A model-making workshop builds small figures for club members and exhibition stalls. It wants a 3D-printed octopus desk robot: a lit octopus head on a stand, with eight tentacles that rise and fall by themselves. Visitors walk round the table, so the face must show on every side. The tentacles should look restless, not like a slow wave. Children will touch them, hold them still and push them down.

The owner must be able to stop the movement while the face stays lit, and to switch everything off, from outside. Members mend the robot themselves with small hand tools.

The workshop has desktop printers with 150 mm of build height, and no money for moulds. One person assembles each robot.

| Need | Target or limit |
|---|---|
| Number a year | 25 |
| Height | 300 mm at most |
| Footprint on the table | 120 mm across at most |
| Circle swept while running | 220 mm at most |
| Mass | 500 g at most |
| Travel of each tentacle tip | 15 mm at least |
| Pace | adjustable, up to 30 lifts a minute |
| Pattern | no two tentacles in step; neighbours move opposite ways at least half the time |
| Supply | the owner's 5 V, 2 A adapter, 5.5 × 2.1 mm barrel plug; 2.5 W at most |
| Standing free | must not tip with 3 N down on a tentacle tip |
| Held down | 50 N down on the head; 10 N down on a tentacle tip; 50 N pushing in the plug |
| Held tentacle | no harm to the drive |
| Use | indoors, up to 40 °C, 6 hours on a show day |
| Materials and bought parts | 60 euros a robot at most |

# The design

**Eight arms, none in step**

The pattern decides the drive, so I start there. Eight small servos could play any pattern. At about 4 euros each they take 32 of the 60 euros, and four of them stalled at 0.6 A draw 2.4 A from a 2 A adapter. I use one gearmotor and one cam in the middle, with eight levers round it. Each lever carries a rigid tentacle, which falls back by its own weight. That needs no springs and no wire across a moving joint.

The levers stand 45° apart, so the number of lobes sets the pattern. One lobe puts neighbours 45° apart in phase. They then move opposite ways only a quarter of the time, which is the slow wave. Two lobes make four pairs in step, and four lobes make two groups of four. Three lobes put neighbours 135° apart: all eight phases differ, and neighbours oppose each other three quarters of the time. Three lobes also need only 10 rpm for 30 lifts a minute.

The hinges lie 47 mm from the axis, and the cam's rim bears on each lever about 14 mm below its hinge. A radius of 33 ± 2.9 mm swings the arm from -12.5° to +10.5°. The tip is 50.6 mm from the hinge, so it travels 50.6 × 0.40 = 20 mm.

A straight tentacle of the length I want, 114 mm, would reach about 165 mm from the axis, and the limit is 110. So it hooks down and up again, and the swept circle is about 197 mm. I print it solid in resin, which gives the round curl and a 2.5 mm tip. It weighs about 11 g.

**Keeping a pushed tentacle out of the gearbox**

The lever multiplies a push. With 10 N down on a tip, the cam feels up to 10 × 45 / 10.6 = 42 N sideways, at the top of the stroke, where the rim bears nearest the hinge. On a bare motor shaft that force would act 12 mm above the gearbox face and load its small bush. The cam therefore has its own 6801 ball bearing, pressed into the motor mount. A brass hexagon dog on the motor shaft turns the cam with about 0.2 mm of play a side, so the gearbox gets torque and none of the levers' push. Printed bores are not good enough for a press fit, so both bearing seats are printed slightly full and milled.

Running takes little. Eight shoes at 0.2 N, with friction of 0.3 at 36 mm, need 0.017 N m; I count 0.02. The motor is an N20 with a 1000:1 box, which could give about 0.45 N m at stall, while its gears bear 0.25. The driver board limits the current to 0.125 A, which is about 0.15 N m. A held tentacle stalls the cam, and it runs on when let go. A slipping clutch would also cap the torque of a push, which the current limit can't, but with more pieces to make and adjust.

The levers are PETG, printed on their sides so that the layers run along tail and peg. With 10 N on the tip, the 5 mm square peg sees 10 × 45 / 20.8 = 22 N/mm², about half of what printed PETG bears that way. The 2 mm brass hinge pin, loaded along the 8.6 mm between its supports, sees 42 × 8.6 / 8 / 0.785 = 58 N/mm², which is little for brass.

**A tower that prints and comes apart**

From the base to the head the tower is 159 mm tall, more than the printers take. I split it into lower cage, upper cage, shoulder, crown and cap; the tallest piece is now the head, 90.5 mm. The joints also let a screwdriver in. Moulds are out of the question at 25 a year, so every plastic piece that we make is printed.

Base, cages, shoulder and switch plates are PLA. Crown, cap, motor mount, cam, lamp holder and head are PETG, because they sit near the motor or the lamp and PLA softens near 60 °C.

The base is 105 mm across. The driver board stands upright on it, up to 72 mm above the table, with the controller board back to back. The motor hangs through the crown's deck, its tabs ending at about 97 mm, which leaves room between for the wires. With the motor wholly above the deck, the tower would be 22 mm taller.

A steel plate in the base would steady the robot. But 3 mm of steel over that footprint weighs about 200 g, and 380 + 200 g breaks the mass limit. I leave it out.

**Light on four sides**

The head is a hollow shell with walls of about 1.6 mm and a face on each of its four sides. One lamp board with four warm white LEDs stands in its neck. It takes 0.18 A at 3.2 V, or 0.58 W. Part of the voltage is dropped by resistors on the driver board, in open air, which keeps 0.32 W out of the head. The head locks with a 45° twist, so the lamp is reached without tools.

**Wires and switches**

The adapter feeds a barrel socket low at the rear, then a 1.1 A resettable fuse. One slide switch cuts all power behind the fuse, the other only the motor. Six terminals are spare outlets.

Only four leads join tower and base: lamp, power switch, motor and motor switch. Each ends in a plug of another series or number of ways, so none fits another's socket. They sit in one column on the driver board, within a finger's reach through a lower window.

**Putting it together, and taking it apart**

Switches and their cover plates go into the shoulder first. Then crown, upper cage and lower cage are screwed on. The drive is built up on the bench, lowered through the crown and locked by two side screws. Each lever seats on a knuckle in its gap, which lines up the bores, and its pin slides in along the ring. The cap's tenons shut all eight pins in. Lamp holder and lamp follow, then the base with its boards, the four plugs, the glued tentacles and the head.

For service the head twists off and four screws free the cap. A 1 mm wire pushes out each pin. With the levers out, the motor's plug pulled and the two side screws undone, the drive lifts clear. With all four plugs pulled, four screws under the base drop the boards.

**Against the brief**

- Height: met, 256.5 mm. Footprint: met, 105 mm. Swept circle: met, about 197 mm.
- Mass: met by estimate, 380 g; to be weighed.
- Tip travel: met, 20 mm on all eight, since they share one cam.
- Pattern: met, eight different phases, neighbours opposed 75% of the time.
- Pace: to be tested. A trimmer on the controller board is to adjust it; like the boards' other small parts, it isn't in the model yet. The motor turns about 11 rpm unloaded at 5 V; the load and the current-sensing resistor bring it to about 10, with nothing in hand. Any shortfall calls for a faster gearbox.
- Supply: met, with nothing on the spare outlets. 0.125 + 0.18 + 0.01 A at 5 V is 1.6 W with the motor stalled.
- Standing free: met at the estimated mass. 3.7 N × 51 / 46 mm gives 4.1 N at the tip before it tips.
- 50 N on the head: to be tested. The neck carries only 0.2 N/mm², but the thin flat top takes the hand directly. If it gives, its 1.6 mm must grow.
- 10 N on a tip, robot held down: to be tested. Peg and pin hold. On the cam's steepest flank, though, 38 N × 8.7 mm is 0.33 N m, and only friction at the rim keeps the gears below their 0.25. A coefficient of 0.07 is enough, and I count on 0.3 dry, but grease could spoil that. If the gears suffer in the test, the drive needs a slipping clutch or a stronger gearbox. Standing free, the robot tips first, at about 0.14 N m.
- 50 N on the plug: to be tested; the owner must hold the robot. The socket's lug sees 14 N/mm² across its layers, where printed PLA bears perhaps 25, and less at a sharp corner. It must be thickened if it cracks.
- Held tentacle: met by the current limit, 0.15 against 0.25 N m.
- 40 °C and 6-hour days: to be tested, for warmth at the lamp and for wear of motor and cam. The motor's maker must first state its life.
- Cost: not costed; to be priced against the 60 euros before release. One motor for eight arms, printed pieces and no moulds serve it.

I accept some awkward points. A tentacle in the way must be lifted about 40° to push out a hinge pin. The socket's two wires must be clamped before the cage goes on, since a post then hides the terminal. The lamp board must never be tried on a bare 5 V: its LEDs would overheat and could burn the member who mends it. So the board has "Never on bare 5 V" printed beside its socket. The hazard stays open: the lamp board needs its own current limiter before release. The tentacles are glued, so a broken one costs its lever too.

design.py (build123d, millimetres) builds the pieces and their assembly, and ends with product, the parts list, where each made piece names the folder of its shop programs. Its other words: bodies: what moves as one, the first standing still; joins: how the copies of a body hold; joints: a tree, each at 0 in the pose drawn; holds_by: the pair that keeps a setting, or hand, or load; flexible: thin and springy; stops: copies that meet at the end of a range; followers: pushed along until they touch; cables: drawn only; order: each copy with the way it comes from, and how far; show: about six seconds of the product at work; in_place: wound, tied or threaded where it sits; yearly: how many are made in a year; spec: the ratings, loads, sizes and flows of such a product; turn: leaves its place by turning; drives: what moves each axis; tools: tool points with their payload. Part 1 of 2:

FILE: design.py
import math

from build123d import *


# Tower: eight posts with a window face between each two. A plan is (reach of a post's face, width of the post).
SIDES = 8
STEP = 360 / SIDES
HALF = math.radians(STEP / 2)
POSTS = [k * STEP for k in range(SIDES)]
FACES = [post + STEP / 2 for post in POSTS]
SQUARE_POSTS, DIAGONAL_POSTS = POSTS[0::2], POSTS[1::2]
BASE_PLAN, CAGE_PLAN, DECK_PLAN, RING_PLAN, CAP_PLAN = (52.5, 13.2), (52, 13), (41.5, 8.5), (52, 8), (41.5, 8)
WALL = 3
PLAY, PUSH = 0.15, 0.1  # a side, in a printed seat: slipped in, pushed in
LEAD_IN = 0.4
BASE_H, LOWER_H, UPPER_H, SHOULDER_H, CROWN_H, CAP_H = 7, 54, 33, 21, 39, 12
LOWER_Z = BASE_H
UPPER_Z = LOWER_Z + LOWER_H
SHOULDER_Z = UPPER_Z + UPPER_H
CROWN_Z = SHOULDER_Z + SHOULDER_H
CAP_Z = CROWN_Z + CROWN_H
HEAD_Z = CAP_Z + CAP_H
SILL, LINTEL, WINDOW_CORNER = 3, 5, 5
VENT_W, VENT_H = 18, 9.6

# Thread-forming screws: (thread, length, head, head height), their pilot and clearance holes
FRAME_SCREW, FRAME_PILOT, FRAME_CLEAR = (2.9, 9.5, 5.5, 2.4), 2.3, 3.3
SMALL_SCREW, SMALL_PILOT, SMALL_CLEAR = (2.2, 6.5, 4.2, 1.8), 1.75, 2.5
SWITCH_SCREW, SWITCH_PILOT = (1.7, 6, 3.2, 1.4), 1.3
MOTOR_SCREW = (1.6, 3, 3.2, 1.3)
BOSS_D, BOSS_H, PILOT_DEPTH, LUG_H = 7, 9, 8, 3.6
SMALL_BOSS_D, DECK_SINK = 5.5, 0.6
SPIGOT_D, SPIGOT_H = 5.6, 1
TOE_W, TOE_T, TOE_H, TOE_R, TOE_WALL = 8, 2.2, 3, 50.2, 1.7  # under the posts that have no screw
FOOT_SCREW_R, TIER_SCREW_R, DECK_SCREW_R = 49, 45, 31.5
FOOT_SCREW = (3, 12, 6)
FOOT_RECESS_D, FOOT_RECESS_H, NOTCH_W, NOTCH_H = 8.4, 1, 5, 2.6
DOWEL_D, DOWEL_L, DOWEL_SUNK, DOWEL_R, DOWEL_POSTS = 3, 8, 5.6, 35.5, (45, 225)

# Base: a rim and a bridge on the diagonal. s runs along the bridge, q across it toward the front right.
RIM_W, BRIDGE_W, BRIDGE_H, BRIDGE_BEARING = 6, 40, 5, 45
GROOVE_Z, GROOVE = 3.6, 0.5
BOARD_T = 1.6
DRIVER_W, DRIVER_H, DRIVER_S, DRIVER_Q, DRIVER_Z = 60, 63, -6, 7.4, 40.5
CONTROL_W, CONTROL_H, CONTROL_S, CONTROL_Q, CONTROL_Z = 52, 44, -10, -4.4, 37
BOARD_CORNER, BOARD_HOLE = 4, 2.7
STUB_S, STUB_Z, STUB_H = (-31.5, 19.5), 13.5, 26
RIB_S, RIB_Z, RIB_W, RIB_BACK = (-21, 3.5), (20, 45), 6, 3
SPARE_Z = 67.5
JACK_BEARING, JACK_R, JACK_Z, JACK_LUG_T, JACK_LUG_W, JACK_FOOT = 112.5, 44, 20, 3.5, 17, 3.6
JACK_NUT = (8, 13, 4)  # thread, across flats, height

# Crown and cap
DECK_T, POST_W, POST_T, RING_H = 4, 7, 5, 5
FLARE_OUT, FLARE_IN, BRACE_FOOT = 12.5, 17, 36
HINGE_R, HINGE_Z = 47, CAP_Z - RING_H / 2
PIN_D, PIN_L, PIN_END, PIN_CHAMFER, PIN_HOLE, PIN_BORE = 2, 28, -10.5, 0.3, 2.1, 2.2
PUSH_OUT_D, KNUCKLE_D, KNUCKLE_L = 1.2, 4.2, 1.2
TENON_W, TENON_T, TENON_L = 2.4, 2.4, 4.3
CAP_T, CAP_KNEE, CAP_TOP_R = 3, 4.3, 43.5
CAP_SCREW_R, CAP_GRIP, CAP_LUG_H = 39.5, 2, 5  # under the collar
LEAD_POST, LEAD_SIDE, LEAD_HOLE_R, LEAD_HOLE_D = 315, 6, 30, 9  # the lamp's plugs pass such a hole

# Lever, about its hinge: x outward, z up
LEVER_W, SIDE_PLAY = 9.2, 0.3
LEVER_NOSE = 4.5
LEVER_HEAD = [(LEVER_NOSE, -5), (LEVER_NOSE, 10), (-11.3, 10.9), (-8, -6.5), (-2, -6.5)]
TAIL_W, TAIL_T, TAIL_L, TAIL_BACK = 7, 5, 24, -8
SHOE_W, SHOE_BACK, SHOE_TOP, SHOE_BOTTOM = 4, -13.3, -8, -21.5
PEG, PEG_L, ROOT_Z = 5, 8, 3  # peg
ARM_STOP, ARM_UP = -14, 10.5  # the cam lets an arm down to -12.5, just short of its stop
ARM_LIFT = (4.3, -12.3, 7.9, -4.3, -8.4, 10.1, -10.7, -0.7)  # where the cam holds each arm

# Tentacle, from the root: (length, 0, girth) for a straight, (bend radius, turn, girth) for a curl; girth is the radius at its end
ROOT_R = 8.8
CUFF_R, CUFF_DROP, CUFF_L = 7.5, 1.8, 5
REACHES = [(7.5, 0, 7.9), (12.5, -92, 6.6), (17.5, 0, 6), (7.5, 132, 4.8), (16, 46, 3.4), (12, 0, 2.7), (95, -16, 1.25)]
BUMP_R, BUMP_H = 0.6, 0.3
BUMPS = {1: (0.5, 0.95), 2: (0.7,), 4: (0.2, 0.5, 0.8), 5: (0.15, 0.4, 0.65, 0.9), 6: (0.08, 0.2, 0.32, 0.44, 0.56, 0.68)}  # along these reaches

# Cam and drive
LOBES, CAM_R, CAM_RISE = 3, 33, 2.9  # a lobe points along +x
CAM_Z, CAM_H, CAM_WEB, CAM_RIM, CAM_RIB, CAM_EDGE = 135.5, 4, 2, 3, 3, 0.8
HUB_D, HUB_H, CAM_HOLE_D, CAM_HOLE_R = 16, 7, 8, 20
MOUNT_L, MOUNT_W, MOUNT_H, MOUNT_BEARING = 46, 26, 15.8, 247.5
MOUNT_Z = CROWN_Z + DECK_T
MOUNT_TOP, MOUNT_SEAT, CORE_W = 2.8, 1.4, 7.5
LOCK_SIDE, LOCK_Z, LOCK_OUT, LOCK_T, LOCK_W, LOCK_H, LOCK_RELIEF = -2.5, 4.3, 11.3, 5, 8, 7.5, 14
# The cam's own ball bearing, 6801 (12 x 21 x 5), flush with the top of the mount
RACE_BORE, RACE_D, RACE_H, INNER_RING_D, OUTER_RING_BORE = 12, 21, 5, 14.9, 15.3
RACE_PRESS, RACE_RELIEF, RACE_SHOULDER = 0.08, 0.5, 1.2
SKIM = 0.04  # mount and cam are printed this much full, and their bearing seats milled to size
RACE_Z = MOUNT_Z + MOUNT_H - RACE_H
# N20 gearmotor: 12 x 10 face, two M1.6 holes 9 apart, 3 mm shaft with a flat
N20_L, N20_W, N20_BOX, N20_CAN, N20_HOLES = 12, 10, 12.5, 15, 9
SHAFT_D, SHAFT_FLAT, SHAFT_L, TAB_GAP, TAB_L = 3, 1, 10, 8, 2.5
MOTOR_Z = RACE_Z - RACE_RELIEF - MOTOR_SCREW[3] - MOUNT_SEAT
# Hexagon dog on that shaft. It lies in the cam with play, so that the gearbox takes torque and no side load
DOG_FLATS, DOG_L, DOG_BORE, DOG_DEPTH, DOG_TOP_D, DOG_PLAY, DRILL_POINT = 8, 9, 3.1, 6.6, 7, 0.2, 118
DOG_CORNER, DOG_POINT = DOG_FLATS / 2 / math.cos(math.radians(30)), DOG_BORE / 2 / math.tan(math.radians(DRILL_POINT / 2))
SET_BEARING, SET_Z, SET_D, SET_L = MOUNT_BEARING - 90, RACE_H, 2, 3

# Head: sixteen facets, rows of (height, distance of a facet from the axis)
FACETS = 16
HEAD_OUT = [(0, 42), (4.5, 42), (11.5, 25.7), (15.5, 23.2), (32.5, 31.8), (47.5, 35.8), (68, 35.6), (78.3, 30.1), (90.5, 14.2)]
HEAD_IN = [(8, 20.2), (15.5, 21.4), (33, 30.2), (47.7, 34.2), (67.5, 34), (76.5, 29), (88.9, 12.5)]
EYE_D, EYE_GAP, EYE_Z = 10, 20.5, 57.3
MOUTH_W, MOUTH_H, MOUTH_Z, MOUTH_R = 13, 7.5, 36.8, 33.5
# Twist lock and lamp
LIP_R, LIP_H, THROAT_R, TWIST, CLAW_W = 17, 1.4, 20, 45, 8
DETENT_AT, DETENT_R, DETENT_BITE, LEAF_FROM, LEAF_TO, LEAF_T, LEAF_GAP = 80, 2, 0.6, 72, 121, 1.7, 1.2
HOLDER_FLOOR, HOLDER_H, HOLDER_SCREW_R, HOLDER_SCREW_AT = 2, 5.2, 11, (135, 315)
LAMP_D, LAMP_Z, LAMP_SCREW_R, LAMP_SCREW_AT = 30, 11, 11, (90, 270)
WARNING, WARNING_X, WARNING_SIZE, INK_T = ((1.4, "Never on"), (-1.4, "bare 5 V")), 9, 2, 0.05  # lines of (y, words)

# Switches
SWITCH_FACES, SWITCH_Z = (247.5, 337.5), 10.7
PLATE_LOW, PLATE_HIGH, PLATE_H, PLATE_T, STUD_D, STUD_IN = 28.5, 24.5, 23, 2, 2.4, 2.2
SLOT_W, SLOT_H, KNOB_W, KNOB_T, THROW = 10.5, 4.5, 4.6, 3.8, 5
SWITCH_L, SWITCH_W, SWITCH_H, EAR_L, EAR_T, EAR_HOLES, POLE_PITCH, POLE_L = 15, 7, 7, 23, 0.5, 19, 4.7, 4
SWITCH_SUNK, EAR_BOSS_H, GLUE_L, GLUE_W, GLUE_H, GLUE_AT = 0.2, 7, 16, 2.5, 0.3, 8.3
SEAT_DROP = 5.1  # a level edge under each switch, to print without support

# Connectors: 5 mm screw terminals, JST XH and PH plugs
TERMINAL_PITCH, TERMINAL_WAYS, TERMINAL_W, TERMINAL_H, TERMINAL_ENTRY = 5, 4, 7.8, 10, 3.5
TERMINAL_X, TERMINAL_Y = 26, -10
XH, PH = (2.5, 4.9, 5.8, 7, 0.64, 7.8), (2, 3.9, 4.5, 6, 0.5, 6.2)  # pitch, length beyond the pins, width, height, pin, height of the plug
JST_FLOOR, JST_WALL = 2, 0.8
LINK_JST, SWITCH_JST, STOP_JST, LAMP_JST, MOTOR_JST = (XH, 4), (XH, 3), (PH, 3), (XH, 2), (PH, 2)  # series and ways: no lead fits another's socket
LINK_S, DRIVER_LINK_Z, CONTROL_LINK_Z = -21, 56, 53.5
PORT_S, PORT_Z, PORT_PITCH = -13, 18, 10  # a column of sockets for the tower's four leads, which a finger reaches through a lower window
TIE_POST, TIE_Z, TIE_W, TIE_T, TIE_BACK = 225, 74, 2.5, 1, 46.5

UP = (Align.CENTER, Align.CENTER, Align.MIN)
DOWN = (Align.CENTER, Align.CENTER, Align.MAX)
FLIP = Rot(180, 0, 0)


def outline(plan, inset=0):
    """The sixteen corners of a plan, or of the line that runs inset inside it."""
    reach, post = plan[0] - inset, plan[1] - 2 * inset * math.tan(HALF / 2)
    return [polar(bearing, reach, side * post / 2)[:2] for bearing in POSTS for side in (-1, 1)]


def face_reach(plan):
    return plan[0] * math.cos(HALF) + plan[1] / 2 * math.sin(HALF)


def face_width(plan):
    return 2 * (plan[0] * math.sin(HALF) - plan[1] / 2 * math.cos(HALF))


def polar(bearing, out, side=0, z=0):
    """The point that lies out along a bearing and side to its left."""
    c, s = math.cos(math.radians(bearing)), math.sin(math.radians(bearing))
    return (out * c - side * s, out * s + side * c, z)


def bridge(s, q, z):
    return polar(BRIDGE_BEARING, s, -q, z)


def facing(bearing, out, side=0, z=0):
    """An upright plane that looks outward along a bearing, y up."""
    return Plane(polar(bearing, out, side, z), x_dir=polar(bearing, 0, 1), z_dir=polar(bearing, 1))


def radial(bearing):
    """The upright plane through the axis: x outward along a bearing, y up."""
    return Plane((0, 0, 0), x_dir=polar(bearing, 1), z_dir=polar(bearing, 0, -1))


def shoulder_face(bearing, z=0):
    """The sloping face of the shoulder at the height of the switches."""
    lean = (face_reach(CAGE_PLAN) - face_reach(DECK_PLAN)) / SHOULDER_H
    return Plane(polar(bearing, face_reach(CAGE_PLAN) - lean * SWITCH_Z, 0, z + SWITCH_Z), x_dir=polar(bearing, 0, 1), z_dir=polar(bearing, 1, 0, lean))


def row(ways, pitch):
    return [(k - (ways - 1) / 2) * pitch for k in range(ways)]


def tongue(bearings, centre, end):
    """Round-nosed pads that reach in from the wall to a screw."""
    with BuildSketch() as pads:
        for bearing in bearings:
            with Locations(Rot(0, 0, bearing) * Pos(centre, 0)):
                Circle(BOSS_D / 2)
                Rectangle(end - centre, BOSS_D, align=(Align.MIN, Align.CENTER))
    return pads.sketch


def window(height):
    """A cage window, from post to post, standing on y = 0."""
    with BuildSketch() as opening:
        Rectangle(face_width(CAGE_PLAN), height, align=(Align.CENTER, Align.MIN))
        chamfer(opening.vertices(), WINDOW_CORNER)
    return opening.sketch


def cage_tier(height, sill, boss_posts, boss_r, lug_posts):
    """One tier of the cage: bosses at its foot, lugs at its top. All its screws point up."""
    inner = CAGE_PLAN[0] - WALL
    with BuildPart() as tier:
        # bosses, sloped off above so that they print upside down
        slope = inner - boss_r + BOSS_D / 2
        extrude(tongue(boss_posts, boss_r, inner + 1), BOSS_H + slope)
        with BuildSketch(Plane.XZ):
            Polygon((0, BOSS_H), (inner - slope, BOSS_H), (inner + 1, BOSS_H + slope + 1), (0, BOSS_H + slope + 1), align=None)
        revolve(axis=Axis.Z, mode=Mode.SUBTRACT)
        with BuildSketch():
            Polygon(*outline(CAGE_PLAN), align=None)
        extrude(amount=height, mode=Mode.INTERSECT)
        # wall and windows
        with BuildSketch():
            Polygon(*outline(CAGE_PLAN), align=None)
            Polygon(*outline(CAGE_PLAN, WALL), align=None, mode=Mode.SUBTRACT)
        extrude(amount=height)
        with BuildSketch(*[facing(bearing, face_reach(CAGE_PLAN), 0, sill) for bearing in FACES]):
            add(window(height - sill - LINTEL))
        extrude(amount=-WALL - 0.5, mode=Mode.SUBTRACT)
        # lugs with a coned seat for the spigots of the next tier
        extrude(Pos(0, 0, height) * tongue(lug_posts, TIER_SCREW_R, inner + 1), -LUG_H)
        with Locations(*[polar(post, TIER_SCREW_R, 0, height) for post in lug_posts]):
            CounterSinkHole(FRAME_CLEAR / 2, SPIGOT_D / 2 + PUSH, LUG_H, 90)
        with Locations(*[polar(post, boss_r) for post in boss_posts]):
            Cylinder(FRAME_PILOT / 2, PILOT_DEPTH, align=UP, mode=Mode.SUBTRACT)
    return tier.part


def spigot():
    with BuildPart() as ring:
        Cone(SPIGOT_D / 2 - SPIGOT_H, SPIGOT_D / 2, SPIGOT_H, align=DOWN)
        Cylinder(FRAME_PILOT / 2, SPIGOT_H, align=DOWN, mode=Mode.SUBTRACT)
    return ring.part


def make_base():
    with BuildPart() as base:
        # rim with a fine groove round it, and the lower bridge
        for z, inset in ((0, 0), (GROOVE_Z, 0), (GROOVE_Z + 0.1, GROOVE), (GROOVE_Z + 0.2 + GROOVE, 0), (BASE_H, 0)):
            with BuildSketch(Plane.XY.offset(z)):
                Polygon(*outline(BASE_PLAN, inset), align=None)
        loft(ruled=True)
        with BuildSketch():
            Polygon(*outline(BASE_PLAN, RIM_W), align=None)
            with Locations(*[polar(post, FOOT_SCREW_R) for post in DIAGONAL_POSTS]):
                Circle(FOOT_RECESS_D / 2 + 1, mode=Mode.SUBTRACT)
            with Locations(Rot(0, 0, JACK_BEARING) * Pos(JACK_R - JACK_LUG_T - JACK_FOOT, 0)):
                Rectangle(2 * RIM_W, JACK_LUG_W, align=(Align.MIN, Align.CENTER), mode=Mode.SUBTRACT)
        extrude(amount=BASE_H, mode=Mode.SUBTRACT)
        with BuildSketch():
            Polygon(*outline(BASE_PLAN, 1), align=None)
            Rectangle(3 * BASE_PLAN[0], BRIDGE_W, rotation=BRIDGE_BEARING, mode=Mode.INTERSECT)
        extrude(amount=BRIDGE_H)
        # screw recesses, which notch the rim
        with Locations(*[polar(post, FOOT_SCREW_R) for post in DIAGONAL_POSTS]):
            Cylinder(FOOT_RECESS_D / 2, FOOT_RECESS_H, align=UP, mode=Mode.SUBTRACT)
        with Locations(*[Pos(polar(post, FOOT_SCREW_R, 0, FOOT_RECESS_H)) * FLIP for post in DIAGONAL_POSTS]):
            CounterSinkHole(FRAME_CLEAR / 2, FOOT_RECESS_D / 2, BASE_H, 90)
        with BuildSketch(*[facing(post, BASE_PLAN[0]) for post in DIAGONAL_POSTS]) as notch:
            Rectangle(NOTCH_W, NOTCH_H, align=(Align.CENTER, Align.MIN))
            chamfer(notch.vertices().group_by(Axis.Y)[-1], 0.8)
        extrude(amount=-1.2, mode=Mode.SUBTRACT)
        # pilots that centre the cage behind four posts
        pilot = CAGE_PLAN[0] - WALL - PLAY
        with BuildSketch(*[radial(post) for post in SQUARE_POSTS]):
            Polygon((pilot - 2.2, BASE_H), (pilot, BASE_H), (pilot, BASE_H + 2), (pilot - 0.8, BASE_H + 2.8), (pilot - 2.2, BASE_H + 2.8), align=None)
        extrude(amount=3, both=True)
        # stubs under the lower corners of the driver board
        across = [radial(BRIDGE_BEARING - 90).offset(-s) for s in (*STUB_S, *RIB_S)]
        with BuildSketch(*across[:2]):
            Polygon((0, BRIDGE_H), (DRIVER_Q, BRIDGE_H), (DRIVER_Q, STUB_Z + 4), (RIB_BACK + 1, STUB_Z + 4), (RIB_BACK + 1, STUB_H), (0, STUB_H), align=None)
        extrude(amount=4.5, both=True)
        # two ribs that carry both boards back to back
        low, high, pad = *RIB_Z, RIB_W / 2
        front, back = DRIVER_Q - RIB_BACK, CONTROL_Q + RIB_BACK
        with BuildSketch(*across[2:]):
            Polygon((CONTROL_Q, BRIDGE_H), (front, BRIDGE_H), (front, high - pad - RIB_BACK), (DRIVER_Q, high - pad), (DRIVER_Q, high + pad), (CONTROL_Q, high + pad),
                    (CONTROL_Q, high - pad), (back, high - pad - RIB_BACK), (back, low + pad), (CONTROL_Q, low + pad), align=None)
        extrude(amount=RIB_W / 2, both=True)
        with BuildSketch(facing(BRIDGE_BEARING - 90, 0)):
            with Locations((STUB_S[0], BRIDGE_H)):
                Rectangle(STUB_S[1] - STUB_S[0], STUB_H - BRIDGE_H, align=(Align.MIN, Align.MIN))
        extrude(amount=WALL)
        with BuildSketch(facing(BRIDGE_BEARING - 90, DRIVER_Q)):
            with Locations(*[(s, STUB_Z) for s in STUB_S], *[(s, high) for s in RIB_S]):
                Circle(SMALL_PILOT / 2)
        extrude(amount=-SMALL_SCREW[1] + 0.6, mode=Mode.SUBTRACT)
        with BuildSketch(facing(BRIDGE_BEARING - 90, CONTROL_Q)):
            with Locations(*[(s, z) for s in RIB_S for z in RIB_Z]):
                Circle(SMALL_PILOT / 2)
        extrude(amount=SMALL_SCREW[1] - 0.5, mode=Mode.SUBTRACT)
        # lug for the 5.5 x 2.1 power socket, M8 x 1
        with BuildSketch(facing(JACK_BEARING, JACK_R, 0, JACK_Z)):
            Circle(JACK_LUG_W / 2)
            Rectangle(JACK_LUG_W, JACK_Z - BASE_H, align=(Align.CENTER, Align.MAX))
            Circle(JACK_NUT[0] / 2 + PLAY, mode=Mode.SUBTRACT)
        extrude(amount=-JACK_LUG_T)
        heel = JACK_R - JACK_LUG_T
        with BuildSketch(radial(JACK_BEARING)):
            Polygon((heel - JACK_FOOT, BASE_H), (heel, BASE_H), (heel, BASE_H + JACK_FOOT), align=None)
        extrude(amount=JACK_LUG_W / 2, both=True)
    return base.part


def make_lower_cage():
    back = TOE_R - TOE_T - PLAY - TOE_WALL
    with BuildPart() as cage:
        add(cage_tier(LOWER_H, SILL, DIAGONAL_POSTS, FOOT_SCREW_R, SQUARE_POSTS))
        # pads behind the top rail, with a pocket for each toe of the upper cage
        with BuildSketch(Plane.XY.offset(LOWER_H)):
            with PolarLocations(back, len(DIAGONAL_POSTS), DIAGONAL_POSTS[0]):
                Rectangle(TOE_R - back, TOE_W + 2 * TOE_WALL, align=(Align.MIN, Align.CENTER))
        extrude(amount=-LINTEL)
        with BuildSketch(Plane.XY.offset(LOWER_H)):
            with PolarLocations(TOE_R - TOE_T / 2, len(DIAGONAL_POSTS), DIAGONAL_POSTS[0]):
                Rectangle(TOE_T + 2 * PLAY, TOE_W + 2 * PLAY)
        extrude(amount=-TOE_H - 0.4, mode=Mode.SUBTRACT)
    return cage.part


def make_upper_cage():
    inner, back = CAGE_PLAN[0] - WALL, TOE_R - TOE_T
    with BuildPart() as cage:
        add(cage_tier(UPPER_H, 0, SQUARE_POSTS, TIER_SCREW_R, DIAGONAL_POSTS))
        with Locations(*[polar(post, TIER_SCREW_R) for post in SQUARE_POSTS]):
            add(spigot())
        # a toe under each other post, slim enough for a driver to pass on its way to the shoulder's screws
        with BuildSketch(*[radial(post) for post in DIAGONAL_POSTS]):
            Polygon((back, -TOE_H), (TOE_R, -TOE_H), (TOE_R, 2 * TOE_H), (inner, 2 * TOE_H), (back, TOE_H), align=None)
        extrude(amount=TOE_W / 2, both=True)
        chamfer(cage.edges().group_by(Axis.Z)[0], LEAD_IN)
    return cage.part


def make_shoulder():
    slant = WALL * 1.1
    with BuildPart() as shoulder:
        with BuildSketch():
            Polygon(*outline(CAGE_PLAN), align=None)
        with BuildSketch(Plane.XY.offset(SHOULDER_H)):
            Polygon(*outline(DECK_PLAN), align=None)
        skin = loft(ruled=True)
        with BuildSketch():
            Polygon(*outline(CAGE_PLAN, slant), align=None)
        with BuildSketch(Plane.XY.offset(SHOULDER_H)):
            Polygon(*outline(DECK_PLAN, slant), align=None)
        loft(ruled=True, mode=Mode.SUBTRACT)
        with BuildSketch():
            Polygon(*outline(DECK_PLAN, slant - 0.5), align=None)
        extrude(amount=SHOULDER_H, mode=Mode.SUBTRACT)
        # bosses for the cage screws below, the deck screws and dowels above
        extrude(tongue(DIAGONAL_POSTS, TIER_SCREW_R, CAGE_PLAN[0]), SHOULDER_H)
        extrude(Pos(0, 0, SHOULDER_H) * tongue(SQUARE_POSTS, DECK_SCREW_R, CAGE_PLAN[0]), -BOSS_H)
        extrude(Pos(0, 0, SHOULDER_H) * tongue(DOWEL_POSTS, DOWEL_R, CAGE_PLAN[0]), -BOSS_H)
        # ribs behind the switches' ears, for their screws
        seat = shoulder_face(0)
        foot, heel, toe = (seat.from_local_coords((0, y * SMALL_BOSS_D / 2, z)) for y, z in ((-1, -1), (-1, -EAR_BOSS_H), (1, -EAR_BOSS_H)))
        with BuildSketch(*[radial(bearing).offset(side * (SWITCH_L + SMALL_BOSS_D + 2 * PLAY) / 2) for bearing in SWITCH_FACES for side in (-1, 1)]):
            Polygon(*[(p.X, p.Z) for p in (toe, heel, foot)], (foot.X, SHOULDER_H), (toe.X, SHOULDER_H), align=None)
        extrude(amount=SMALL_BOSS_D / 2, both=True)
        add(skin, mode=Mode.INTERSECT)
        with Locations(*[polar(post, TIER_SCREW_R) for post in DIAGONAL_POSTS]):
            add(spigot())
            Cylinder(FRAME_PILOT / 2, PILOT_DEPTH, align=UP, mode=Mode.SUBTRACT)
        with Locations(*[polar(post, DECK_SCREW_R, 0, SHOULDER_H) for post in SQUARE_POSTS]):
            Hole(FRAME_PILOT / 2, BOSS_H)
        with Locations(*[polar(post, DOWEL_R, 0, SHOULDER_H) for post in DOWEL_POSTS]):
            Hole(DOWEL_D / 2 + PUSH, DOWEL_SUNK)
        # six open windows, and two seats for the switches
        with BuildSketch(*[facing(bearing, face_reach(CAGE_PLAN), 0, SWITCH_Z + 0.5) for bearing in FACES if bearing not in SWITCH_FACES]):
            Rectangle(VENT_W, VENT_H)
        with BuildSketch(*[facing(bearing, face_reach(CAGE_PLAN), 0, SWITCH_Z - SEAT_DROP) for bearing in SWITCH_FACES]):
            Rectangle(SWITCH_L + 2 * PLAY, SEAT_DROP, align=(Align.CENTER, Align.MIN))
        extrude(amount=-4 * WALL, mode=Mode.SUBTRACT)
        chamfer(shoulder.edges().filter_by(lambda edge: math.isclose(edge.length, VENT_W)), 0.5)  # no feather edges
        with Locations(*[shoulder_face(bearing) for bearing in SWITCH_FACES]):
            Box(SWITCH_L + 2 * PLAY, SWITCH_W + 2 * PLAY, SWITCH_H, align=DOWN, mode=Mode.SUBTRACT)
            Box(EAR_L + 2 * PLAY, SWITCH_W + 2 * PLAY, SWITCH_SUNK + EAR_T, align=DOWN, mode=Mode.SUBTRACT)
            with GridLocations(EAR_HOLES, 0, 2, 1):
                Cylinder(SWITCH_PILOT / 2, EAR_BOSS_H + 0.5, align=DOWN, mode=Mode.SUBTRACT)
    return shoulder.part


def make_crown():
    reach, hinge = RING_PLAN[0], HINGE_Z - CROWN_Z
    cheek, lip = LEVER_W / 2 + SIDE_PLAY, face_reach(RING_PLAN) - HINGE_R
    pin_axes = [facing(bearing + 90, 0, -HINGE_R, hinge) for bearing in FACES]
    with BuildPart() as crown:
        with BuildSketch():
            Polygon(*outline(DECK_PLAN), align=None)
        extrude(amount=DECK_T)
        # posts that flare out from the deck
        with BuildSketch(*[radial(post) for post in POSTS]):
            Polygon((BRACE_FOOT, 0), (DECK_PLAN[0], 0), (reach, FLARE_OUT), (reach, CROWN_H - RING_H), (reach - POST_T, CROWN_H - RING_H), (reach - POST_T, FLARE_IN), (BRACE_FOOT, DECK_T), align=None)
        extrude(amount=POST_W / 2, both=True)
        # hinge ring, with a flared gap for each lever and a mortise in each post
        with BuildSketch(Plane.XY.offset(CROWN_H)):
            Polygon(*outline(RING_PLAN), align=None)
            Polygon(*outline(RING_PLAN, POST_T), align=None, mode=Mode.SUBTRACT)
            with PolarLocations(HINGE_R, SIDES, FACES[0]):
                Rectangle(2 * POST_T, 2 * cheek, mode=Mode.SUBTRACT)
                with Locations((lip, 0)):
                    Trapezoid(2 * cheek + 4 * LEAD_IN, 2 * LEAD_IN, 45, rotation=90, mode=Mode.SUBTRACT)
        extrude(amount=-RING_H)
        with BuildSketch(Plane.XY.offset(CROWN_H)):
            with PolarLocations(reach, SIDES):
                Rectangle(2 * (TENON_T + PLAY), TENON_W + 2 * PLAY)
        extrude(amount=-TENON_L - 0.5, mode=Mode.SUBTRACT)
        # brackets behind four posts for the cap's screws, clear of the cam's way out
        nose, back = CAP_SCREW_R - SMALL_BOSS_D / 2, reach - POST_T
        with BuildSketch(*[radial(post) for post in SQUARE_POSTS]):
            Polygon((nose, CROWN_H), (nose, CROWN_H - CAP_LUG_H), (back, CROWN_H - CAP_LUG_H - back + nose), (back, CROWN_H), align=None)
        extrude(amount=SMALL_BOSS_D / 2, both=True)
        with Locations(*[polar(post, CAP_SCREW_R, 0, CROWN_H) for post in SQUARE_POSTS]):
            Hole(SMALL_PILOT / 2, SMALL_SCREW[1] - CAP_GRIP + 1)
        # a knuckle in each gap, on which the lever seats with its bore in line
        with Locations(*[axis.offset(cheek) for axis in pin_axes]):
            Cylinder(KNUCKLE_D / 2, KNUCKLE_L, align=DOWN)
        # each pin goes in through one mortise up to a shoulder, and a wire pushes it out from the next; the ways nick the posts
        with Locations(*[axis.offset(PIN_END - 0.3) for axis in pin_axes]):
            Cylinder(PIN_HOLE / 2, PIN_L + 12, align=UP, mode=Mode.SUBTRACT)
            Cylinder(PUSH_OUT_D / 2, PIN_L / 2, align=DOWN, mode=Mode.SUBTRACT)
        # lead-ins at the pin's way in, and beyond the lever
        with Locations(*[axis.offset(mouth) for axis in pin_axes for mouth in (PIN_END + PIN_L, -cheek)]):
            Cone(PIN_HOLE / 2, PIN_HOLE / 2 + PIN_CHAMFER, PIN_CHAMFER, align=DOWN, mode=Mode.SUBTRACT)
            Cylinder(PIN_HOLE / 2 + PIN_CHAMFER, PIN_D, align=UP, mode=Mode.SUBTRACT)
        # openings in the deck: motor, wire slot, lamp lead, vent, screws and dowels, mostly
        with BuildSketch():
            with Locations(Rot(0, 0, MOUNT_BEARING)):
                Rectangle(N20_W + 1, N20_L + 1)
                with Locations((MOUNT_W / 2 + 6, -7)):
                    RectangleRounded(10, 20, 2)
                with Locations((MOUNT_W / 2 + 5.5, 19)):
                    Circle(1.75)
            with Locations(polar(LEAD_POST, LEAD_HOLE_R, LEAD_SIDE)):
                Circle(LEAD_HOLE_D / 2)
        extrude(amount=DECK_T, mode=Mode.SUBTRACT)
        with Locations(*[polar(post, DECK_SCREW_R, 0, DECK_T) for post in SQUARE_POSTS]):
            CounterBoreHole(FRAME_CLEAR / 2, FRAME_SCREW[2] / 2 + 0.3, DECK_SINK, DECK_T)
        with Locations(*[polar(post, DOWEL_R) for post in DOWEL_POSTS]):
            Cylinder(DOWEL_D / 2 + PUSH, DECK_T - 1, align=UP, mode=Mode.SUBTRACT)
        # lugs that the motor mount is locked to
        with BuildSketch(*[facing(MOUNT_BEARING + turn, LOCK_OUT, LOCK_SIDE, DECK_T) for turn in (0, 180)]):
            Rectangle(LOCK_W, LOCK_H, align=(Align.CENTER, Align.MIN))
            with Locations((0, LOCK_Z)):
                Circle(SMALL_PILOT / 2, mode=Mode.SUBTRACT)
        lugs = extrude(amount=-LOCK_T)
        chamfer(lugs.edges().group_by(Axis.Z)[-1], 0.6)
    return crown.part


def make_cap():
    reach, under = RING_PLAN[0], CAP_H - CAP_T
    with BuildPart() as cap:
        with BuildSketch(Plane.XY.offset(CAP_H)):
            Polygon(*outline(CAP_PLAN), align=None)
        extrude(amount=-CAP_T)
        # posts bent inward, each with a tenon that shuts its hinge pin in
        with BuildSketch(*[radial(post) for post in POSTS]):
            Polygon((reach - POST_T, 0), (reach, 0), (reach, CAP_KNEE), (CAP_TOP_R, CAP_H), (CAP_PLAN[0] - 2, CAP_H), (CAP_PLAN[0] - 2, under), (reach - POST_T, CAP_KNEE - 1.5), align=None)
        extrude(amount=RING_PLAN[1] / 2, both=True)
        with BuildSketch(*[radial(post) for post in POSTS]):
            Polygon((reach - TENON_T, 0), (reach - TENON_T, 0.5 - TENON_L), (reach - TENON_T + 0.5, -TENON_L), (reach, -TENON_L), (reach, 0), align=None)
        extrude(amount=TENON_W / 2, both=True)
        # four tubes, webbed to their posts, for the screws that hold it down
        extrude(tongue(SQUARE_POSTS, CAP_SCREW_R, reach - POST_T + 0.5), under - 1)
        with Locations(*[polar(post, CAP_SCREW_R, 0, CAP_H) for post in SQUARE_POSTS]):
            Cylinder(BOSS_D / 2, CAP_T + 1, align=DOWN)
            CounterBoreHole(SMALL_CLEAR / 2, SMALL_SCREW[2] / 2 + 0.25, CAP_H - CAP_GRIP, CAP_H)
        # groove for the lamp lead, and bosses for the lamp holder
        with BuildSketch(Plane.XY.offset(CAP_H)):
            with Locations(Rot(0, 0, LEAD_POST) * Pos(LEAD_SIDE, LEAD_SIDE)):
                Rectangle(reach, 3, align=(Align.MIN, Align.CENTER))
        extrude(amount=-1.8, mode=Mode.SUBTRACT)
        with Locations(*[polar(bearing, HOLDER_SCREW_R, 0, CAP_H) for bearing in HOLDER_SCREW_AT]):
            Cylinder(SMALL_BOSS_D / 2, 6, align=DOWN)
            Hole(SMALL_PILOT / 2, 6)
    return cap.part


def peg_section(gap=0):
    """Square, with a keel that keys it and lets it print without support."""
    half = PEG / 2
    with BuildSketch() as section:
        Polygon((half, -half), (half, half), (-half, half), (-LEVER_W / 2, 0.5), (-LEVER_W / 2, -0.5), (-half, -half), align=None)
        if gap:
            offset(amount=gap, kind=Kind.INTERSECTION)
    return section.sketch


def make_lever():
    with BuildPart() as lever:
        # round-nosed shoe that rides on the cam
        with BuildSketch(Plane.XY.offset(-TAIL_L)):
            with Locations((SHOE_BACK, -LEVER_W / 2)):
                RectangleRounded(TAIL_L / 2, SHOE_W, SHOE_W / 2 - 0.2, align=(Align.MIN, Align.MIN))
        extrude(amount=TAIL_L)
        with BuildSketch(Plane.XZ):
            Polygon((TAIL_BACK + 1, -TAIL_L), (TAIL_BACK, -TAIL_L), (SHOE_BACK - 1, SHOE_BOTTOM), (SHOE_BACK - 1, SHOE_TOP), (TAIL_BACK + 1, 0), align=None)
        extrude(amount=LEVER_W, both=True, mode=Mode.INTERSECT)
        # head, with its heel sloped to lie flat under the cap at the arm's down stop
        with BuildSketch(Plane.XZ):
            Polygon(*LEVER_HEAD, align=None)
            with Locations(Rot(0, 0, -ARM_STOP) * Pos(0, HEAD_Z - CAP_T - HINGE_Z)):
                Rectangle(2 * TAIL_L, CAP_T, align=(Align.CENTER, Align.MIN), mode=Mode.SUBTRACT)
        extrude(amount=LEVER_W / 2, both=True)
        # tail, flush with one side
        with BuildSketch(Plane.XY.offset(-TAIL_L)) as tail:
            with Locations((TAIL_BACK, -LEVER_W / 2)):
                Rectangle(TAIL_T, TAIL_W, align=(Align.MIN, Align.MIN))
            chamfer(tail.vertices().group_by(Axis.X)[-1], 0.5)
        extrude(amount=TAIL_L - 5)
        with BuildSketch(Plane.YZ.offset(LEVER_NOSE)):
            with Locations((0, ROOT_Z)):
                add(peg_section())
        extrude(amount=PEG_L)
        chamfer(lever.faces().sort_by(Axis.X)[-1].edges().sort_by(Axis.Y)[3:], 0.4)
        # groove in one cheek that runs onto the crown's knuckle and ends round the bore
        with BuildSketch(Plane.XZ.offset(-LEVER_W / 2)):
            with Locations((-TAIL_L / 2, 0)):
                SlotCenterToCenter(TAIL_L, KNUCKLE_D + 2 * SIDE_PLAY)
        extrude(amount=KNUCKLE_L, mode=Mode.SUBTRACT)
        # bore, with a lead-in at each end
        with Locations(Plane.XZ.offset(LEVER_W / 2), Plane.ZX.offset(LEVER_W / 2 - KNUCKLE_L)):
            CounterSinkHole(PIN_BORE / 2, PIN_BORE / 2 + LEAD_IN, LEVER_W / 2, 90)
        # shallow dimple in the cheek
        with BuildSketch(Plane.XZ.offset(-LEVER_W / 2)):
            with Locations((0.5, 6)):
                Circle(2.7)
        extrude(amount=0.4, mode=Mode.SUBTRACT)
    return lever.part


def spine():
    """The tentacle's centre line: one straight or arc for each reach."""
    point, way, edges = Vector(0, 0, 0), Vector(1, 0, 0), []
    for size, turn, _ in REACHES:
        if turn:
            arm = Vector(way.Z, 0, -way.X) * math.copysign(size, turn)
            edges.append(Edge.make_three_point_arc(*[point - arm + arm.rotate(Axis.Y, -turn * t) for t in (0, 0.5, 1)]))
        else:
            edges.append(Edge.make_line(point, point + way * size))
        point, way = edges[-1] @ 1, edges[-1] % 1
    return edges


def make_tentacle():
    girth, bumps = ROOT_R, []
    with BuildPart() as tentacle:
        # a tapering loft along each reach, and small bumps down one side
        for k, (edge, (_, turn, end)) in enumerate(zip(spine(), REACHES)):
            for t in [n / 6 for n in range(7)] if turn else (0, 1):
                with BuildSketch(Plane(edge @ t, x_dir=(0, -1, 0), z_dir=edge % t)):
                    Circle(girth + (end - girth) * t)
            loft()
            bumps += [edge @ t + Vector(0, girth + (end - girth) * t + BUMP_H - BUMP_R, 0) for t in BUMPS.get(k, ())]
            girth = end
        fillet(tentacle.faces().filter_by(GeomType.PLANE).sort_by(Axis.X)[-1].edges(), 0.9)
        with Locations(*bumps):
            Sphere(BUMP_R, rotation=(0, 0, -90))
        # lip under the root
        with BuildSketch(Plane.YZ):
            with Locations((0, -CUFF_DROP)):
                Circle(CUFF_R)
        extrude(amount=CUFF_L)
        # socket for the lever's peg
        with BuildSketch(Plane.YZ):
            add(peg_section(PLAY))
        extrude(amount=PEG_L + 0.5, mode=Mode.SUBTRACT)
    return tentacle.part


def make_hinge_pin():
    with BuildPart() as pin:
        Cylinder(PIN_D / 2, PIN_L, align=UP)
        chamfer(pin.edges().filter_by(GeomType.CIRCLE), PIN_CHAMFER)
    return pin.part


def cam_outline(inset=0):
    points = [polar(angle, CAM_R - inset + CAM_RISE * math.cos(math.radians(LOBES * angle))) for angle in range(0, 360, 10)]
    return Face(Wire([Edge.make_spline([Vector(p) for p in points], periodic=True)]))


def make_cam():
    land, drop = CAM_H - CAM_EDGE, CAM_Z - RACE_Z
    with BuildPart() as cam:
        # three-lobed rim with both edges broken
        loft([Pos(0, 0, z) * cam_outline(inset) for z, inset in ((0, CAM_EDGE), (CAM_EDGE, 0), (land, 0), (CAM_H, CAM_EDGE))], ruled=True)
        with BuildSketch(Plane.XY.offset(CAM_WEB)):
            add(cam_outline(CAM_RIM + CAM_EDGE))
        extrude(amount=CAM_H, mode=Mode.SUBTRACT)
        # ribs, hub and lightening holes
        with BuildSketch(Plane.XY.offset(CAM_WEB)):
            with PolarLocations(0, 2 * LOBES, 90 / LOBES):
                Rectangle(CAM_R - CAM_RIM, CAM_RIB, align=(Align.MIN, Align.CENTER))
        extrude(amount=CAM_H - CAM_WEB - 0.6)
        Cylinder(HUB_D / 2, HUB_H, align=UP)
        chamfer(cam.edges().group_by(Axis.Z)[-1], 0.8)
        with PolarLocations(CAM_HOLE_R, 2 * LOBES):
            Hole(CAM_HOLE_D / 2)
        # spigot that is pressed into the 6801 bearing, with a shoulder for its inner ring
        Cylinder(RACE_BORE / 2 + RACE_SHOULDER, drop - RACE_H, align=DOWN)
        Cylinder((RACE_BORE + RACE_PRESS) / 2, drop, align=DOWN)
        chamfer(cam.edges().group_by(Axis.Z)[0], LEAD_IN)
        # hexagon socket for the dog, whose chamfer leads it in
        with BuildSketch(Plane.XY.offset(-drop)):
            RegularPolygon(DOG_FLATS / 2 + DOG_PLAY + SKIM, 6, major_radius=False, rotation=SET_BEARING + 30)
        extrude(amount=DOG_L + 0.7, mode=Mode.SUBTRACT)
    return cam.part


def make_drive_dog():
    bore, wide = DOG_BORE / 2, DOG_CORNER + 1
    with BuildPart() as dog:
        # chamfered on top; the N20's 3 mm shaft stops in the point of the bore
        with BuildSketch(Plane.XZ):
            Polygon((bore + LEAD_IN, 0), (wide, 0), (wide, DOG_L - wide + DOG_TOP_D / 2), (DOG_TOP_D / 2, DOG_L), (0, DOG_L), (0, DOG_DEPTH + DOG_POINT), (bore, DOG_DEPTH), (bore, LEAD_IN), align=None)
        revolve(axis=Axis.Z)
        with BuildSketch():
            RegularPolygon(DOG_CORNER, 6)
        extrude(amount=DOG_L, mode=Mode.INTERSECT)
        # M2 set screw, onto the shaft's flat
        with BuildSketch(facing(90, 0, 0, SET_Z)):
            Circle(SET_D / 2)
        extrude(amount=DOG_FLATS, mode=Mode.SUBTRACT)
    return dog.part


def make_motor_mount():
    face, seat, bore = MOTOR_Z - MOUNT_Z, RACE_Z - MOUNT_Z, (RACE_D - RACE_PRESS) / 2
    play, push = PLAY + SKIM, PUSH + SKIM
    with BuildPart() as mount:
        Box(MOUNT_W, MOUNT_L, MOUNT_H, align=UP)
        fillet(mount.edges().filter_by(Axis.Z), 2)
        # press seat of the 6801 bearing, with a lead-in and a shoulder for its outer ring
        with Locations((0, 0, MOUNT_H)):
            Hole(bore, RACE_H)
            Cone(bore, bore + LEAD_IN, LEAD_IN, align=DOWN, mode=Mode.SUBTRACT)
            Hole(RACE_D / 2 - RACE_SHOULDER, RACE_H + RACE_RELIEF)
        # way for the dog's set screw and its key
        with Locations(Pos(0, 0, seat + SET_Z) * Rot(0, 0, SET_BEARING - MOUNT_BEARING)):
            Box(MOUNT_L, SET_D + 0.8, SET_D + 0.8, align=(Align.MIN, Align.CENTER, Align.CENTER), mode=Mode.SUBTRACT)
        # pocket and face holes of the N20 gearmotor
        Box(N20_W + 2 * play, N20_L + 2 * play, face, align=UP, mode=Mode.SUBTRACT)
        with BuildSketch(Plane.XY.offset(face + MOUNT_SEAT)):
            SlotCenterToCenter(N20_HOLES, MOTOR_SCREW[2] + 0.5, rotation=90)
        extrude(amount=RACE_H, mode=Mode.SUBTRACT)
        Hole(2.15)
        with GridLocations(0, N20_HOLES, 1, 2):
            Hole(MOTOR_SCREW[0] / 2 + 0.15)
        # pockets for the deck's lugs, relieved so that the side screws draw the walls onto them; cored ends
        pockets = [facing(turn, LOCK_OUT + push, LOCK_SIDE) for turn in (0, 180)]
        with BuildSketch(*pockets):
            Rectangle(LOCK_W + 2 * play, LOCK_H + 0.5, align=(Align.CENTER, Align.MIN))
        extrude(amount=-LOCK_T - push - play, mode=Mode.SUBTRACT)
        with BuildSketch(*pockets):
            Rectangle(LOCK_RELIEF, face + MOUNT_SEAT, align=(Align.CENTER, Align.MIN))
        extrude(amount=-1, mode=Mode.SUBTRACT)
        with BuildSketch():
            with GridLocations(0, MOUNT_L - 5 - CORE_W, 1, 2):
                RectangleRounded(MOUNT_W - 5, CORE_W, 1)
        extrude(amount=MOUNT_H - MOUNT_TOP, mode=Mode.SUBTRACT)
        with BuildSketch(*[facing(turn, MOUNT_W / 2, LOCK_SIDE, LOCK_Z) for turn in (0, 180)]):
            Circle(SMALL_CLEAR / 2)
        extrude(amount=-(MOUNT_W - N20_W) / 2, mode=Mode.SUBTRACT)
    return mount.part


def make_head():
    throat = LIP_H + THROAT_R - LIP_R
    with BuildPart() as head:
        for rows, mode in ((HEAD_OUT, Mode.ADD), (HEAD_IN, Mode.SUBTRACT)):
            for z, reach in rows:
                with BuildSketch(Plane.XY.offset(z)):
                    RegularPolygon(reach, FACETS, major_radius=False, rotation=180 / FACETS)
            loft(ruled=True, mode=mode)
        with BuildSketch(*[facing(bearing, THROAT_R + 5) for bearing in SQUARE_POSTS]):
            with Locations((-EYE_GAP / 2, EYE_Z), (EYE_GAP / 2, EYE_Z)):
                Circle(EYE_D / 2)
        extrude(amount=15, mode=Mode.SUBTRACT)
        with BuildSketch(Plane.XY.offset(MOUTH_Z)):
            with PolarLocations(MOUTH_R, 4):
                Trapezoid(MOUTH_W + 2, 10, 79, rotation=90)
        extrude(amount=MOUTH_H / 2, both=True, mode=Mode.SUBTRACT)
        # twist lock: a coned lip with four gates
        with BuildSketch(Plane.XZ):
            Polygon((0, 0), (LIP_R + 0.4, 0), (LIP_R, 0.4), (LIP_R, LIP_H), (THROAT_R, throat), (THROAT_R, HEAD_IN[0][0]), (0, HEAD_IN[0][0]), align=None)
        revolve(axis=Axis.Z, mode=Mode.SUBTRACT)
        with BuildSketch():
            Rectangle(2 * THROAT_R, CLAW_W + 1)
            Rectangle(CLAW_W + 1, 2 * THROAT_R)
            Circle(THROAT_R - 0.1, mode=Mode.INTERSECT)
        extrude(amount=throat, mode=Mode.SUBTRACT)
        # stops that run from behind each claw to the next gate, so that the twist ends locked one way and free the other
        behind, gate = CLAW_W / 2 + 0.1, -(CLAW_W + 1) / 2
        with BuildSketch(Plane.XY.offset(0.6)):
            for bearing in DIAGONAL_POSTS:
                corners = ((bearing, LIP_R - 1, behind), (bearing, THROAT_R + 1, behind), (bearing + TWIST, THROAT_R + 1, gate), (bearing + TWIST, LIP_R - 1, gate))
                Polygon(*[polar(*corner)[:2] for corner in corners], align=None)
            Circle(LIP_R + 0.1, mode=Mode.SUBTRACT)
        extrude(amount=HOLDER_H)
    return head.part


def make_lamp_holder():
    drum, claw = LIP_R - 0.25, THROAT_R - 0.6
    with BuildPart() as holder:
        # four claws whose sloping undersides ride on the lip in the head
        with BuildSketch(Plane.XZ):
            Polygon((drum - 1, LIP_H), (drum, LIP_H), (claw, LIP_H + claw - drum), (claw, HOLDER_H - 0.5), (claw - 0.5, HOLDER_H), (drum - 1, HOLDER_H), align=None)
        revolve(axis=Axis.Z)
        with BuildSketch():
            for bearing in DIAGONAL_POSTS[:2]:
                Rectangle(2 * THROAT_R, CLAW_W, rotation=bearing)
        extrude(amount=HOLDER_H, mode=Mode.INTERSECT)
        Cylinder(drum, HOLDER_H, align=UP)
        # four round noses on leaves cut from the drum: they click into the lip's gates at the end of the twist
        with Locations(*[polar(DETENT_AT + turn, LIP_R + DETENT_BITE - DETENT_R, 0, HOLDER_FLOOR) for turn in SQUARE_POSTS]):
            Cylinder(DETENT_R, HOLDER_FLOOR, align=DOWN)
            Cone(DETENT_R, DETENT_R - 1, 2, align=UP)
        with Locations((0, 0, HOLDER_FLOOR)):
            Cylinder(drum - 2, HOLDER_H, align=UP, mode=Mode.SUBTRACT)
        slit = drum - LEAF_T - LEAF_GAP / 2
        with BuildSketch():
            for turn in SQUARE_POSTS:
                SlotArc(Edge.make_circle(slit, start_angle=LEAF_FROM + turn, end_angle=LEAF_TO + turn - 2), LEAF_GAP)
                with Locations(Rot(0, 0, LEAF_FROM + turn) * Pos(slit, 0)):
                    Rectangle(WALL, LEAF_GAP, align=(Align.MIN, Align.CENTER))
        extrude(amount=HOLDER_H, mode=Mode.SUBTRACT)
        with Locations(*[polar(bearing, LAMP_SCREW_R, 0, LAMP_Z) for bearing in LAMP_SCREW_AT]):
            Cylinder(SMALL_BOSS_D / 2, LAMP_Z, align=DOWN)
            Hole(SMALL_PILOT / 2, SMALL_SCREW[1])
        with Locations(*[polar(bearing, HOLDER_SCREW_R) for bearing in HOLDER_SCREW_AT]):
            Hole(SMALL_CLEAR / 2)
        # the lamp's plug passes through this hole
        with Locations(polar(LEAD_POST, LEAD_SIDE, LEAD_SIDE - 0.5)):
            Hole(LEAD_HOLE_D / 2)
    return holder.part


def make_switch_plate():
    low, high, half = PLATE_LOW / 2, PLATE_HIGH / 2, PLATE_H / 2
    with BuildPart() as plate:
        with BuildSketch() as face:
            Polygon((-low, -half), (low, -half), (high, half), (-high, half), align=None)
            fillet(face.vertices(), 0.8)
            RectangleRounded(SLOT_W, SLOT_H, 0.3, mode=Mode.SUBTRACT)
        extrude(amount=PLATE_T)
        # four studs like rivet heads
        with Locations(*[(side * (across - STUD_IN), way * (half - STUD_IN + 0.3), PLATE_T) for side in (-1, 1) for across, way in ((low, -1), (high, 1))]):
            Cone(STUD_D / 2, STUD_D / 2 - 0.4, 0.6, align=UP)
        # two pockets that centre it on the heads of the switch's screws, and two beds that keep the glue from the slider
        with GridLocations(EAR_HOLES, 0, 2, 1):
            Cylinder(SWITCH_SCREW[2] / 2 + PUSH, SWITCH_SCREW[3] - SWITCH_SUNK + 0.1, align=UP, mode=Mode.SUBTRACT)
        with GridLocations(0, 2 * GLUE_AT, 1, 2):
            Box(GLUE_L, GLUE_W, GLUE_H, align=UP, mode=Mode.SUBTRACT)
    return plate.part


# Boards, bare. Their holes, seen from the side that carries the parts:
DRIVER_SCREWS = [(s - DRIVER_S, STUB_Z - DRIVER_Z) for s in STUB_S] + [(s - DRIVER_S, RIB_Z[1] - DRIVER_Z) for s in RIB_S]
DRIVER_SPARES = [(s - DRIVER_S, SPARE_Z - DRIVER_Z) for s in STUB_S]
CONTROL_SCREWS = [(CONTROL_S - s, z - CONTROL_Z) for s in RIB_S for z in RIB_Z]
LAMP_SCREWS = [polar(bearing, LAMP_SCREW_R)[:2] for bearing in LAMP_SCREW_AT]
TERMINALS = [Pos(side * TERMINAL_X, TERMINAL_Y) * Rot(0, 0, side * 90) for side in (-1, 1)]
DRIVER_LINK = Pos(LINK_S - DRIVER_S, DRIVER_LINK_Z - DRIVER_Z)
CONTROL_LINK = Pos(CONTROL_S - LINK_S, CONTROL_LINK_Z - CONTROL_Z) * Rot(0, 0, 180)
LAMP_LINK = Rot(0, 0, 90)
STOP_PORT, MOTOR_PORT, POWER_PORT, LAMP_PORT = [Pos(PORT_S - DRIVER_S, PORT_Z + k * PORT_PITCH - DRIVER_Z) for k in range(4)]


def pins(jst):
    series, ways = jst
    return row(ways, series[0])

def pin_holes(place, along, d):
    with BuildSketch() as holes:
        with Locations(*[place * Pos(x, 0) for x in along]):
            Circle(d / 2)
    return holes.sketch


def make_driver_board():
    with BuildPart() as board:
        with BuildSketch():
            RectangleRounded(DRIVER_W, DRIVER_H, BOARD_CORNER)
            with Locations(*DRIVER_SCREWS, *DRIVER_SPARES):
                Circle(BOARD_HOLE / 2, mode=Mode.SUBTRACT)
            for place in TERMINALS:
                add(pin_holes(place, row(TERMINAL_WAYS, TERMINAL_PITCH), 1.3), mode=Mode.SUBTRACT)
            for place, jst, d in ((DRIVER_LINK, LINK_JST, 0.95), (POWER_PORT, SWITCH_JST, 0.95), (STOP_PORT, STOP_JST, 0.75), (LAMP_PORT, LAMP_JST, 1), (MOTOR_PORT, MOTOR_JST, 0.75)):
                add(pin_holes(place, pins(jst), d), mode=Mode.SUBTRACT)
        extrude(amount=BOARD_T)
    return board.part


def make_controller_board():
    with BuildPart() as board:
        with BuildSketch():
            RectangleRounded(CONTROL_W, CONTROL_H, BOARD_CORNER)
            with Locations(*CONTROL_SCREWS):
                Circle(BOARD_HOLE / 2, mode=Mode.SUBTRACT)
            add(pin_holes(CONTROL_LINK, pins(LINK_JST), 0.95), mode=Mode.SUBTRACT)
        extrude(amount=BOARD_T)
    return board.part


def make_lamp_board():
    with BuildPart() as board:
        with BuildSketch():
            Circle(LAMP_D / 2)
            with Locations(*LAMP_SCREWS):
                Circle(BOARD_HOLE / 2, mode=Mode.SUBTRACT)
            add(pin_holes(LAMP_LINK, pins(LAMP_JST), 1), mode=Mode.SUBTRACT)
        extrude(amount=BOARD_T)
        # warning beside the socket, printed in black
        with BuildSketch(Plane.XY.offset(BOARD_T)):
            for y, words in WARNING:
                with Locations((WARNING_X, y)):
                    Text(words, WARNING_SIZE)
        extrude(amount=INK_T)
    return board.part


# Bought parts
def make_gearmotor():
    with BuildPart() as motor:
        # gearbox: three plates on two pillars, round the gear train
        for z, thick in ((0, 2), (-6, 0.8), (1 - N20_BOX, 1)):
            with BuildSketch(Plane.XY.offset(z)):
                RectangleRounded(N20_W, N20_L, 1)
            extrude(amount=-thick)
        with Locations((3.5, 4.5), (-3.5, -4.5)):
            Cylinder(1.1, N20_BOX, align=DOWN)
        Cylinder(3.4, N20_BOX, align=DOWN)
        Cylinder(2, 0.7, align=UP)
        with Locations((0, 0, 0.7)):
            Hole(SHAFT_D / 2 + 0.02, 4.7)
        with GridLocations(0, N20_HOLES, 1, 2):
            Hole(MOTOR_SCREW[0] / 2, 2.5)
        # can, rear bearing and solder tabs
        with BuildSketch(Plane.XY.offset(-N20_BOX)):
            Circle(N20_L / 2)
            Rectangle(N20_W, N20_L, mode=Mode.INTERSECT)
        extrude(amount=-N20_CAN)
        with Locations((0, 0, -N20_BOX - N20_CAN)):
            Cylinder(2.5, 1, align=DOWN)
            with GridLocations(0, TAB_GAP, 1, 2):
                Box(1.5, 0.3, TAB_L, align=DOWN)
    return motor.part


def make_motor_shaft():
    with BuildPart() as shaft:
        with Locations((0, 0, -4)):
            Cylinder(SHAFT_D / 2, SHAFT_L + 4, align=UP)
        chamfer(shaft.edges().group_by(Axis.Z)[-1], 0.3)
        with Locations((SHAFT_FLAT, 0, 2)):
            Box(SHAFT_D, SHAFT_D, SHAFT_L, align=(Align.MIN, Align.CENTER, Align.MIN), mode=Mode.SUBTRACT)
    return shaft.part


def make_bearing_inner_ring():
    with BuildPart() as ring:
        Cylinder(INNER_RING_D / 2, RACE_H, align=UP)
        Hole(RACE_BORE / 2)
    return ring.part


def make_bearing_outer_ring():  # with its balls and shields
    with BuildPart() as ring:
        Cylinder(RACE_D / 2, RACE_H, align=UP)
        chamfer(ring.edges().filter_by(GeomType.CIRCLE), 0.3)
        Hole(OUTER_RING_BORE / 2)
    return ring.part


def make_motor_capacitor():
    with BuildPart() as capacitor:
        with Locations((0, 0, -0.6)):
            Cylinder(2.3, 2, align=DOWN)
        with Locations((0, 0, -1.2)):
            Box(0.5, TAB_GAP - 0.3, 0.5, align=DOWN)
        with GridLocations(0, TAB_GAP - 0.8, 1, 2):
            with Locations((0, 0, 0.8)):
                Box(0.5, 0.5, 2.5, align=DOWN)
    return capacitor.part


def make_switch():
    with BuildPart() as switch:
        Box(SWITCH_L, SWITCH_W, SWITCH_H, align=DOWN)
        Box(EAR_L, SWITCH_W, EAR_T, align=DOWN)
        with GridLocations(EAR_HOLES, 0, 2, 1):
            Hole(1)
        Box(KNOB_W + THROW, KNOB_T + 0.1, EAR_T, align=DOWN, mode=Mode.SUBTRACT)
        with Locations((0, 0, -EAR_T)):
            Box(SWITCH_L - 1, SWITCH_W - 1.9, 3.1, align=DOWN, mode=Mode.SUBTRACT)
        with Locations(*[(x, 0, -SWITCH_H) for x in row(3, POLE_PITCH)]):
            Box(0.5, 2, POLE_L, align=DOWN)
    return switch.part


def make_slider():
    with BuildPart() as slider:
        with Locations((0, 0, -EAR_T - 0.05)):
            Box(KNOB_W + 3.5, SWITCH_W - 2, 3, align=DOWN)
            Box(KNOB_W, KNOB_T, EAR_T + PLATE_T + 1.6, align=UP)
        with Locations(*[(x, 0, PLATE_T + 1.3) for x in row(3, 1.2)]):
            Box(0.4, KNOB_T, 1, align=UP, mode=Mode.SUBTRACT)
    return slider.part


def make_terminal_block():
    ways, half = row(TERMINAL_WAYS, TERMINAL_PITCH), TERMINAL_W / 2
    with BuildPart() as block:
        with BuildSketch(Plane.YZ):
            Polygon((-half, 0), (half, 0), (half, 6.5), (half - 1.5, TERMINAL_H), (1.3 - half, TERMINAL_H), (-half, 6.5), align=None)
        extrude(amount=TERMINAL_WAYS * TERMINAL_PITCH / 2, both=True)
        with Locations(*[(x, -half, TERMINAL_ENTRY) for x in ways]):
            Box(3, 10, 3.4, mode=Mode.SUBTRACT)
        with Locations(*[(x, 0, TERMINAL_H) for x in ways]):
            Hole(1.8, 1.2)
            Box(0.6, 3.2, 2, align=DOWN, mode=Mode.SUBTRACT)
        with Locations(*[(x, 0, 0) for x in ways]):
            Cylinder(0.5, 3.5, align=DOWN)
    return block.part


def plug_outline(jst, grip=0):
    """JST XH or PH: the plug's section, with its polarising ribs; grip is how tight it sits."""
    (pitch, ends, width, *_), ways = jst
    span = (ways - 1) * pitch
    with BuildSketch() as section:
        with Locations((0, -0.5)):
            Rectangle(span + ends - 2 * JST_WALL + grip, width - 2 * JST_WALL + grip)
            with Locations(*[(side * span / 2, (width - JST_WALL) / 2) for side in (-1, 1)]):
                Rectangle(JST_WALL, JST_WALL)
    return section.sketch


def jst_socket(jst):
    (pitch, ends, width, height, pin, _), ways = jst
    with BuildPart() as socket:
        with Locations((0, -0.5)):
            Box((ways - 1) * pitch + ends, width, height, align=UP)
        extrude(Pos(0, 0, JST_FLOOR) * plug_outline(jst), height, mode=Mode.SUBTRACT)
        with Locations(*[(x, 0, -3.4) for x in pins(jst)]):
            Box(pin, pin, height + 3, align=UP)
    return socket.part


def jst_plug(jst):
    (pitch, ends, width, height, pin, top), ways = jst
    with BuildPart() as plug:
        extrude(plug_outline(jst, 0.04), top)
        with Locations((0, -0.5, top)):
            Box((ways - 1) * pitch + ends - 0.1, width - 2 * JST_WALL, JST_WALL, align=DOWN)
        with Locations(*[(x, 0, 0) for x in pins(jst)]):
            Box(pin, pin, height - JST_FLOOR, align=UP, mode=Mode.SUBTRACT)
        with Locations(*[(x, 0, top) for x in pins(jst)]):
            Box(pitch - 0.6, pitch - 0.6, 2, align=DOWN, mode=Mode.SUBTRACT)
    return plug.part


def make_link_socket():
    return jst_socket(LINK_JST)


def make_link_plug():
    return jst_plug(LINK_JST)


def make_lamp_socket():
    return jst_socket(LAMP_JST)


def make_lamp_plug():
    return jst_plug(LAMP_JST)


def make_switch_socket():
    return jst_socket(SWITCH_JST)


def make_switch_plug():
    return jst_plug(SWITCH_JST)


def make_motor_switch_socket():
    return jst_socket(STOP_JST)


def make_motor_switch_plug():
    return jst_plug(STOP_JST)


def make_motor_socket():
    return jst_socket(MOTOR_JST)


def make_motor_plug():
    return jst_plug(MOTOR_JST)


def make_power_socket():
    with BuildPart() as jack:
        Cylinder(5, 2, align=UP)
        Cylinder(4, 8, align=DOWN)
        Cylinder(3.25, 9, align=DOWN)
        with Locations((0, 0, 2)):
            Hole(2.85, 9)
        with Locations((0, 0, -7)):
            Cylinder(1, 8, align=UP)
        with Locations((0, 2.2, -9), (0, -2.2, -9)):
            Box(2, 0.4, 4, align=DOWN)
    return jack.part


def make_socket_nut():
    d, flats, height = JACK_NUT
    with BuildPart() as nut:
        with BuildSketch():
            RegularPolygon(flats / 2, 6, major_radius=False)
            Circle(d / 2, mode=Mode.SUBTRACT)
        extrude(amount=height)
    return nut.part


def make_set_screw():
    with BuildPart() as screw:
        Cylinder(SET_D / 2, SET_L, align=DOWN)
        chamfer(screw.edges().group_by(Axis.Z)[0], 0.25)
        with BuildSketch():
            RegularPolygon(0.45, 6, major_radius=False)
        extrude(amount=-1.2, mode=Mode.SUBTRACT)
    return screw.part
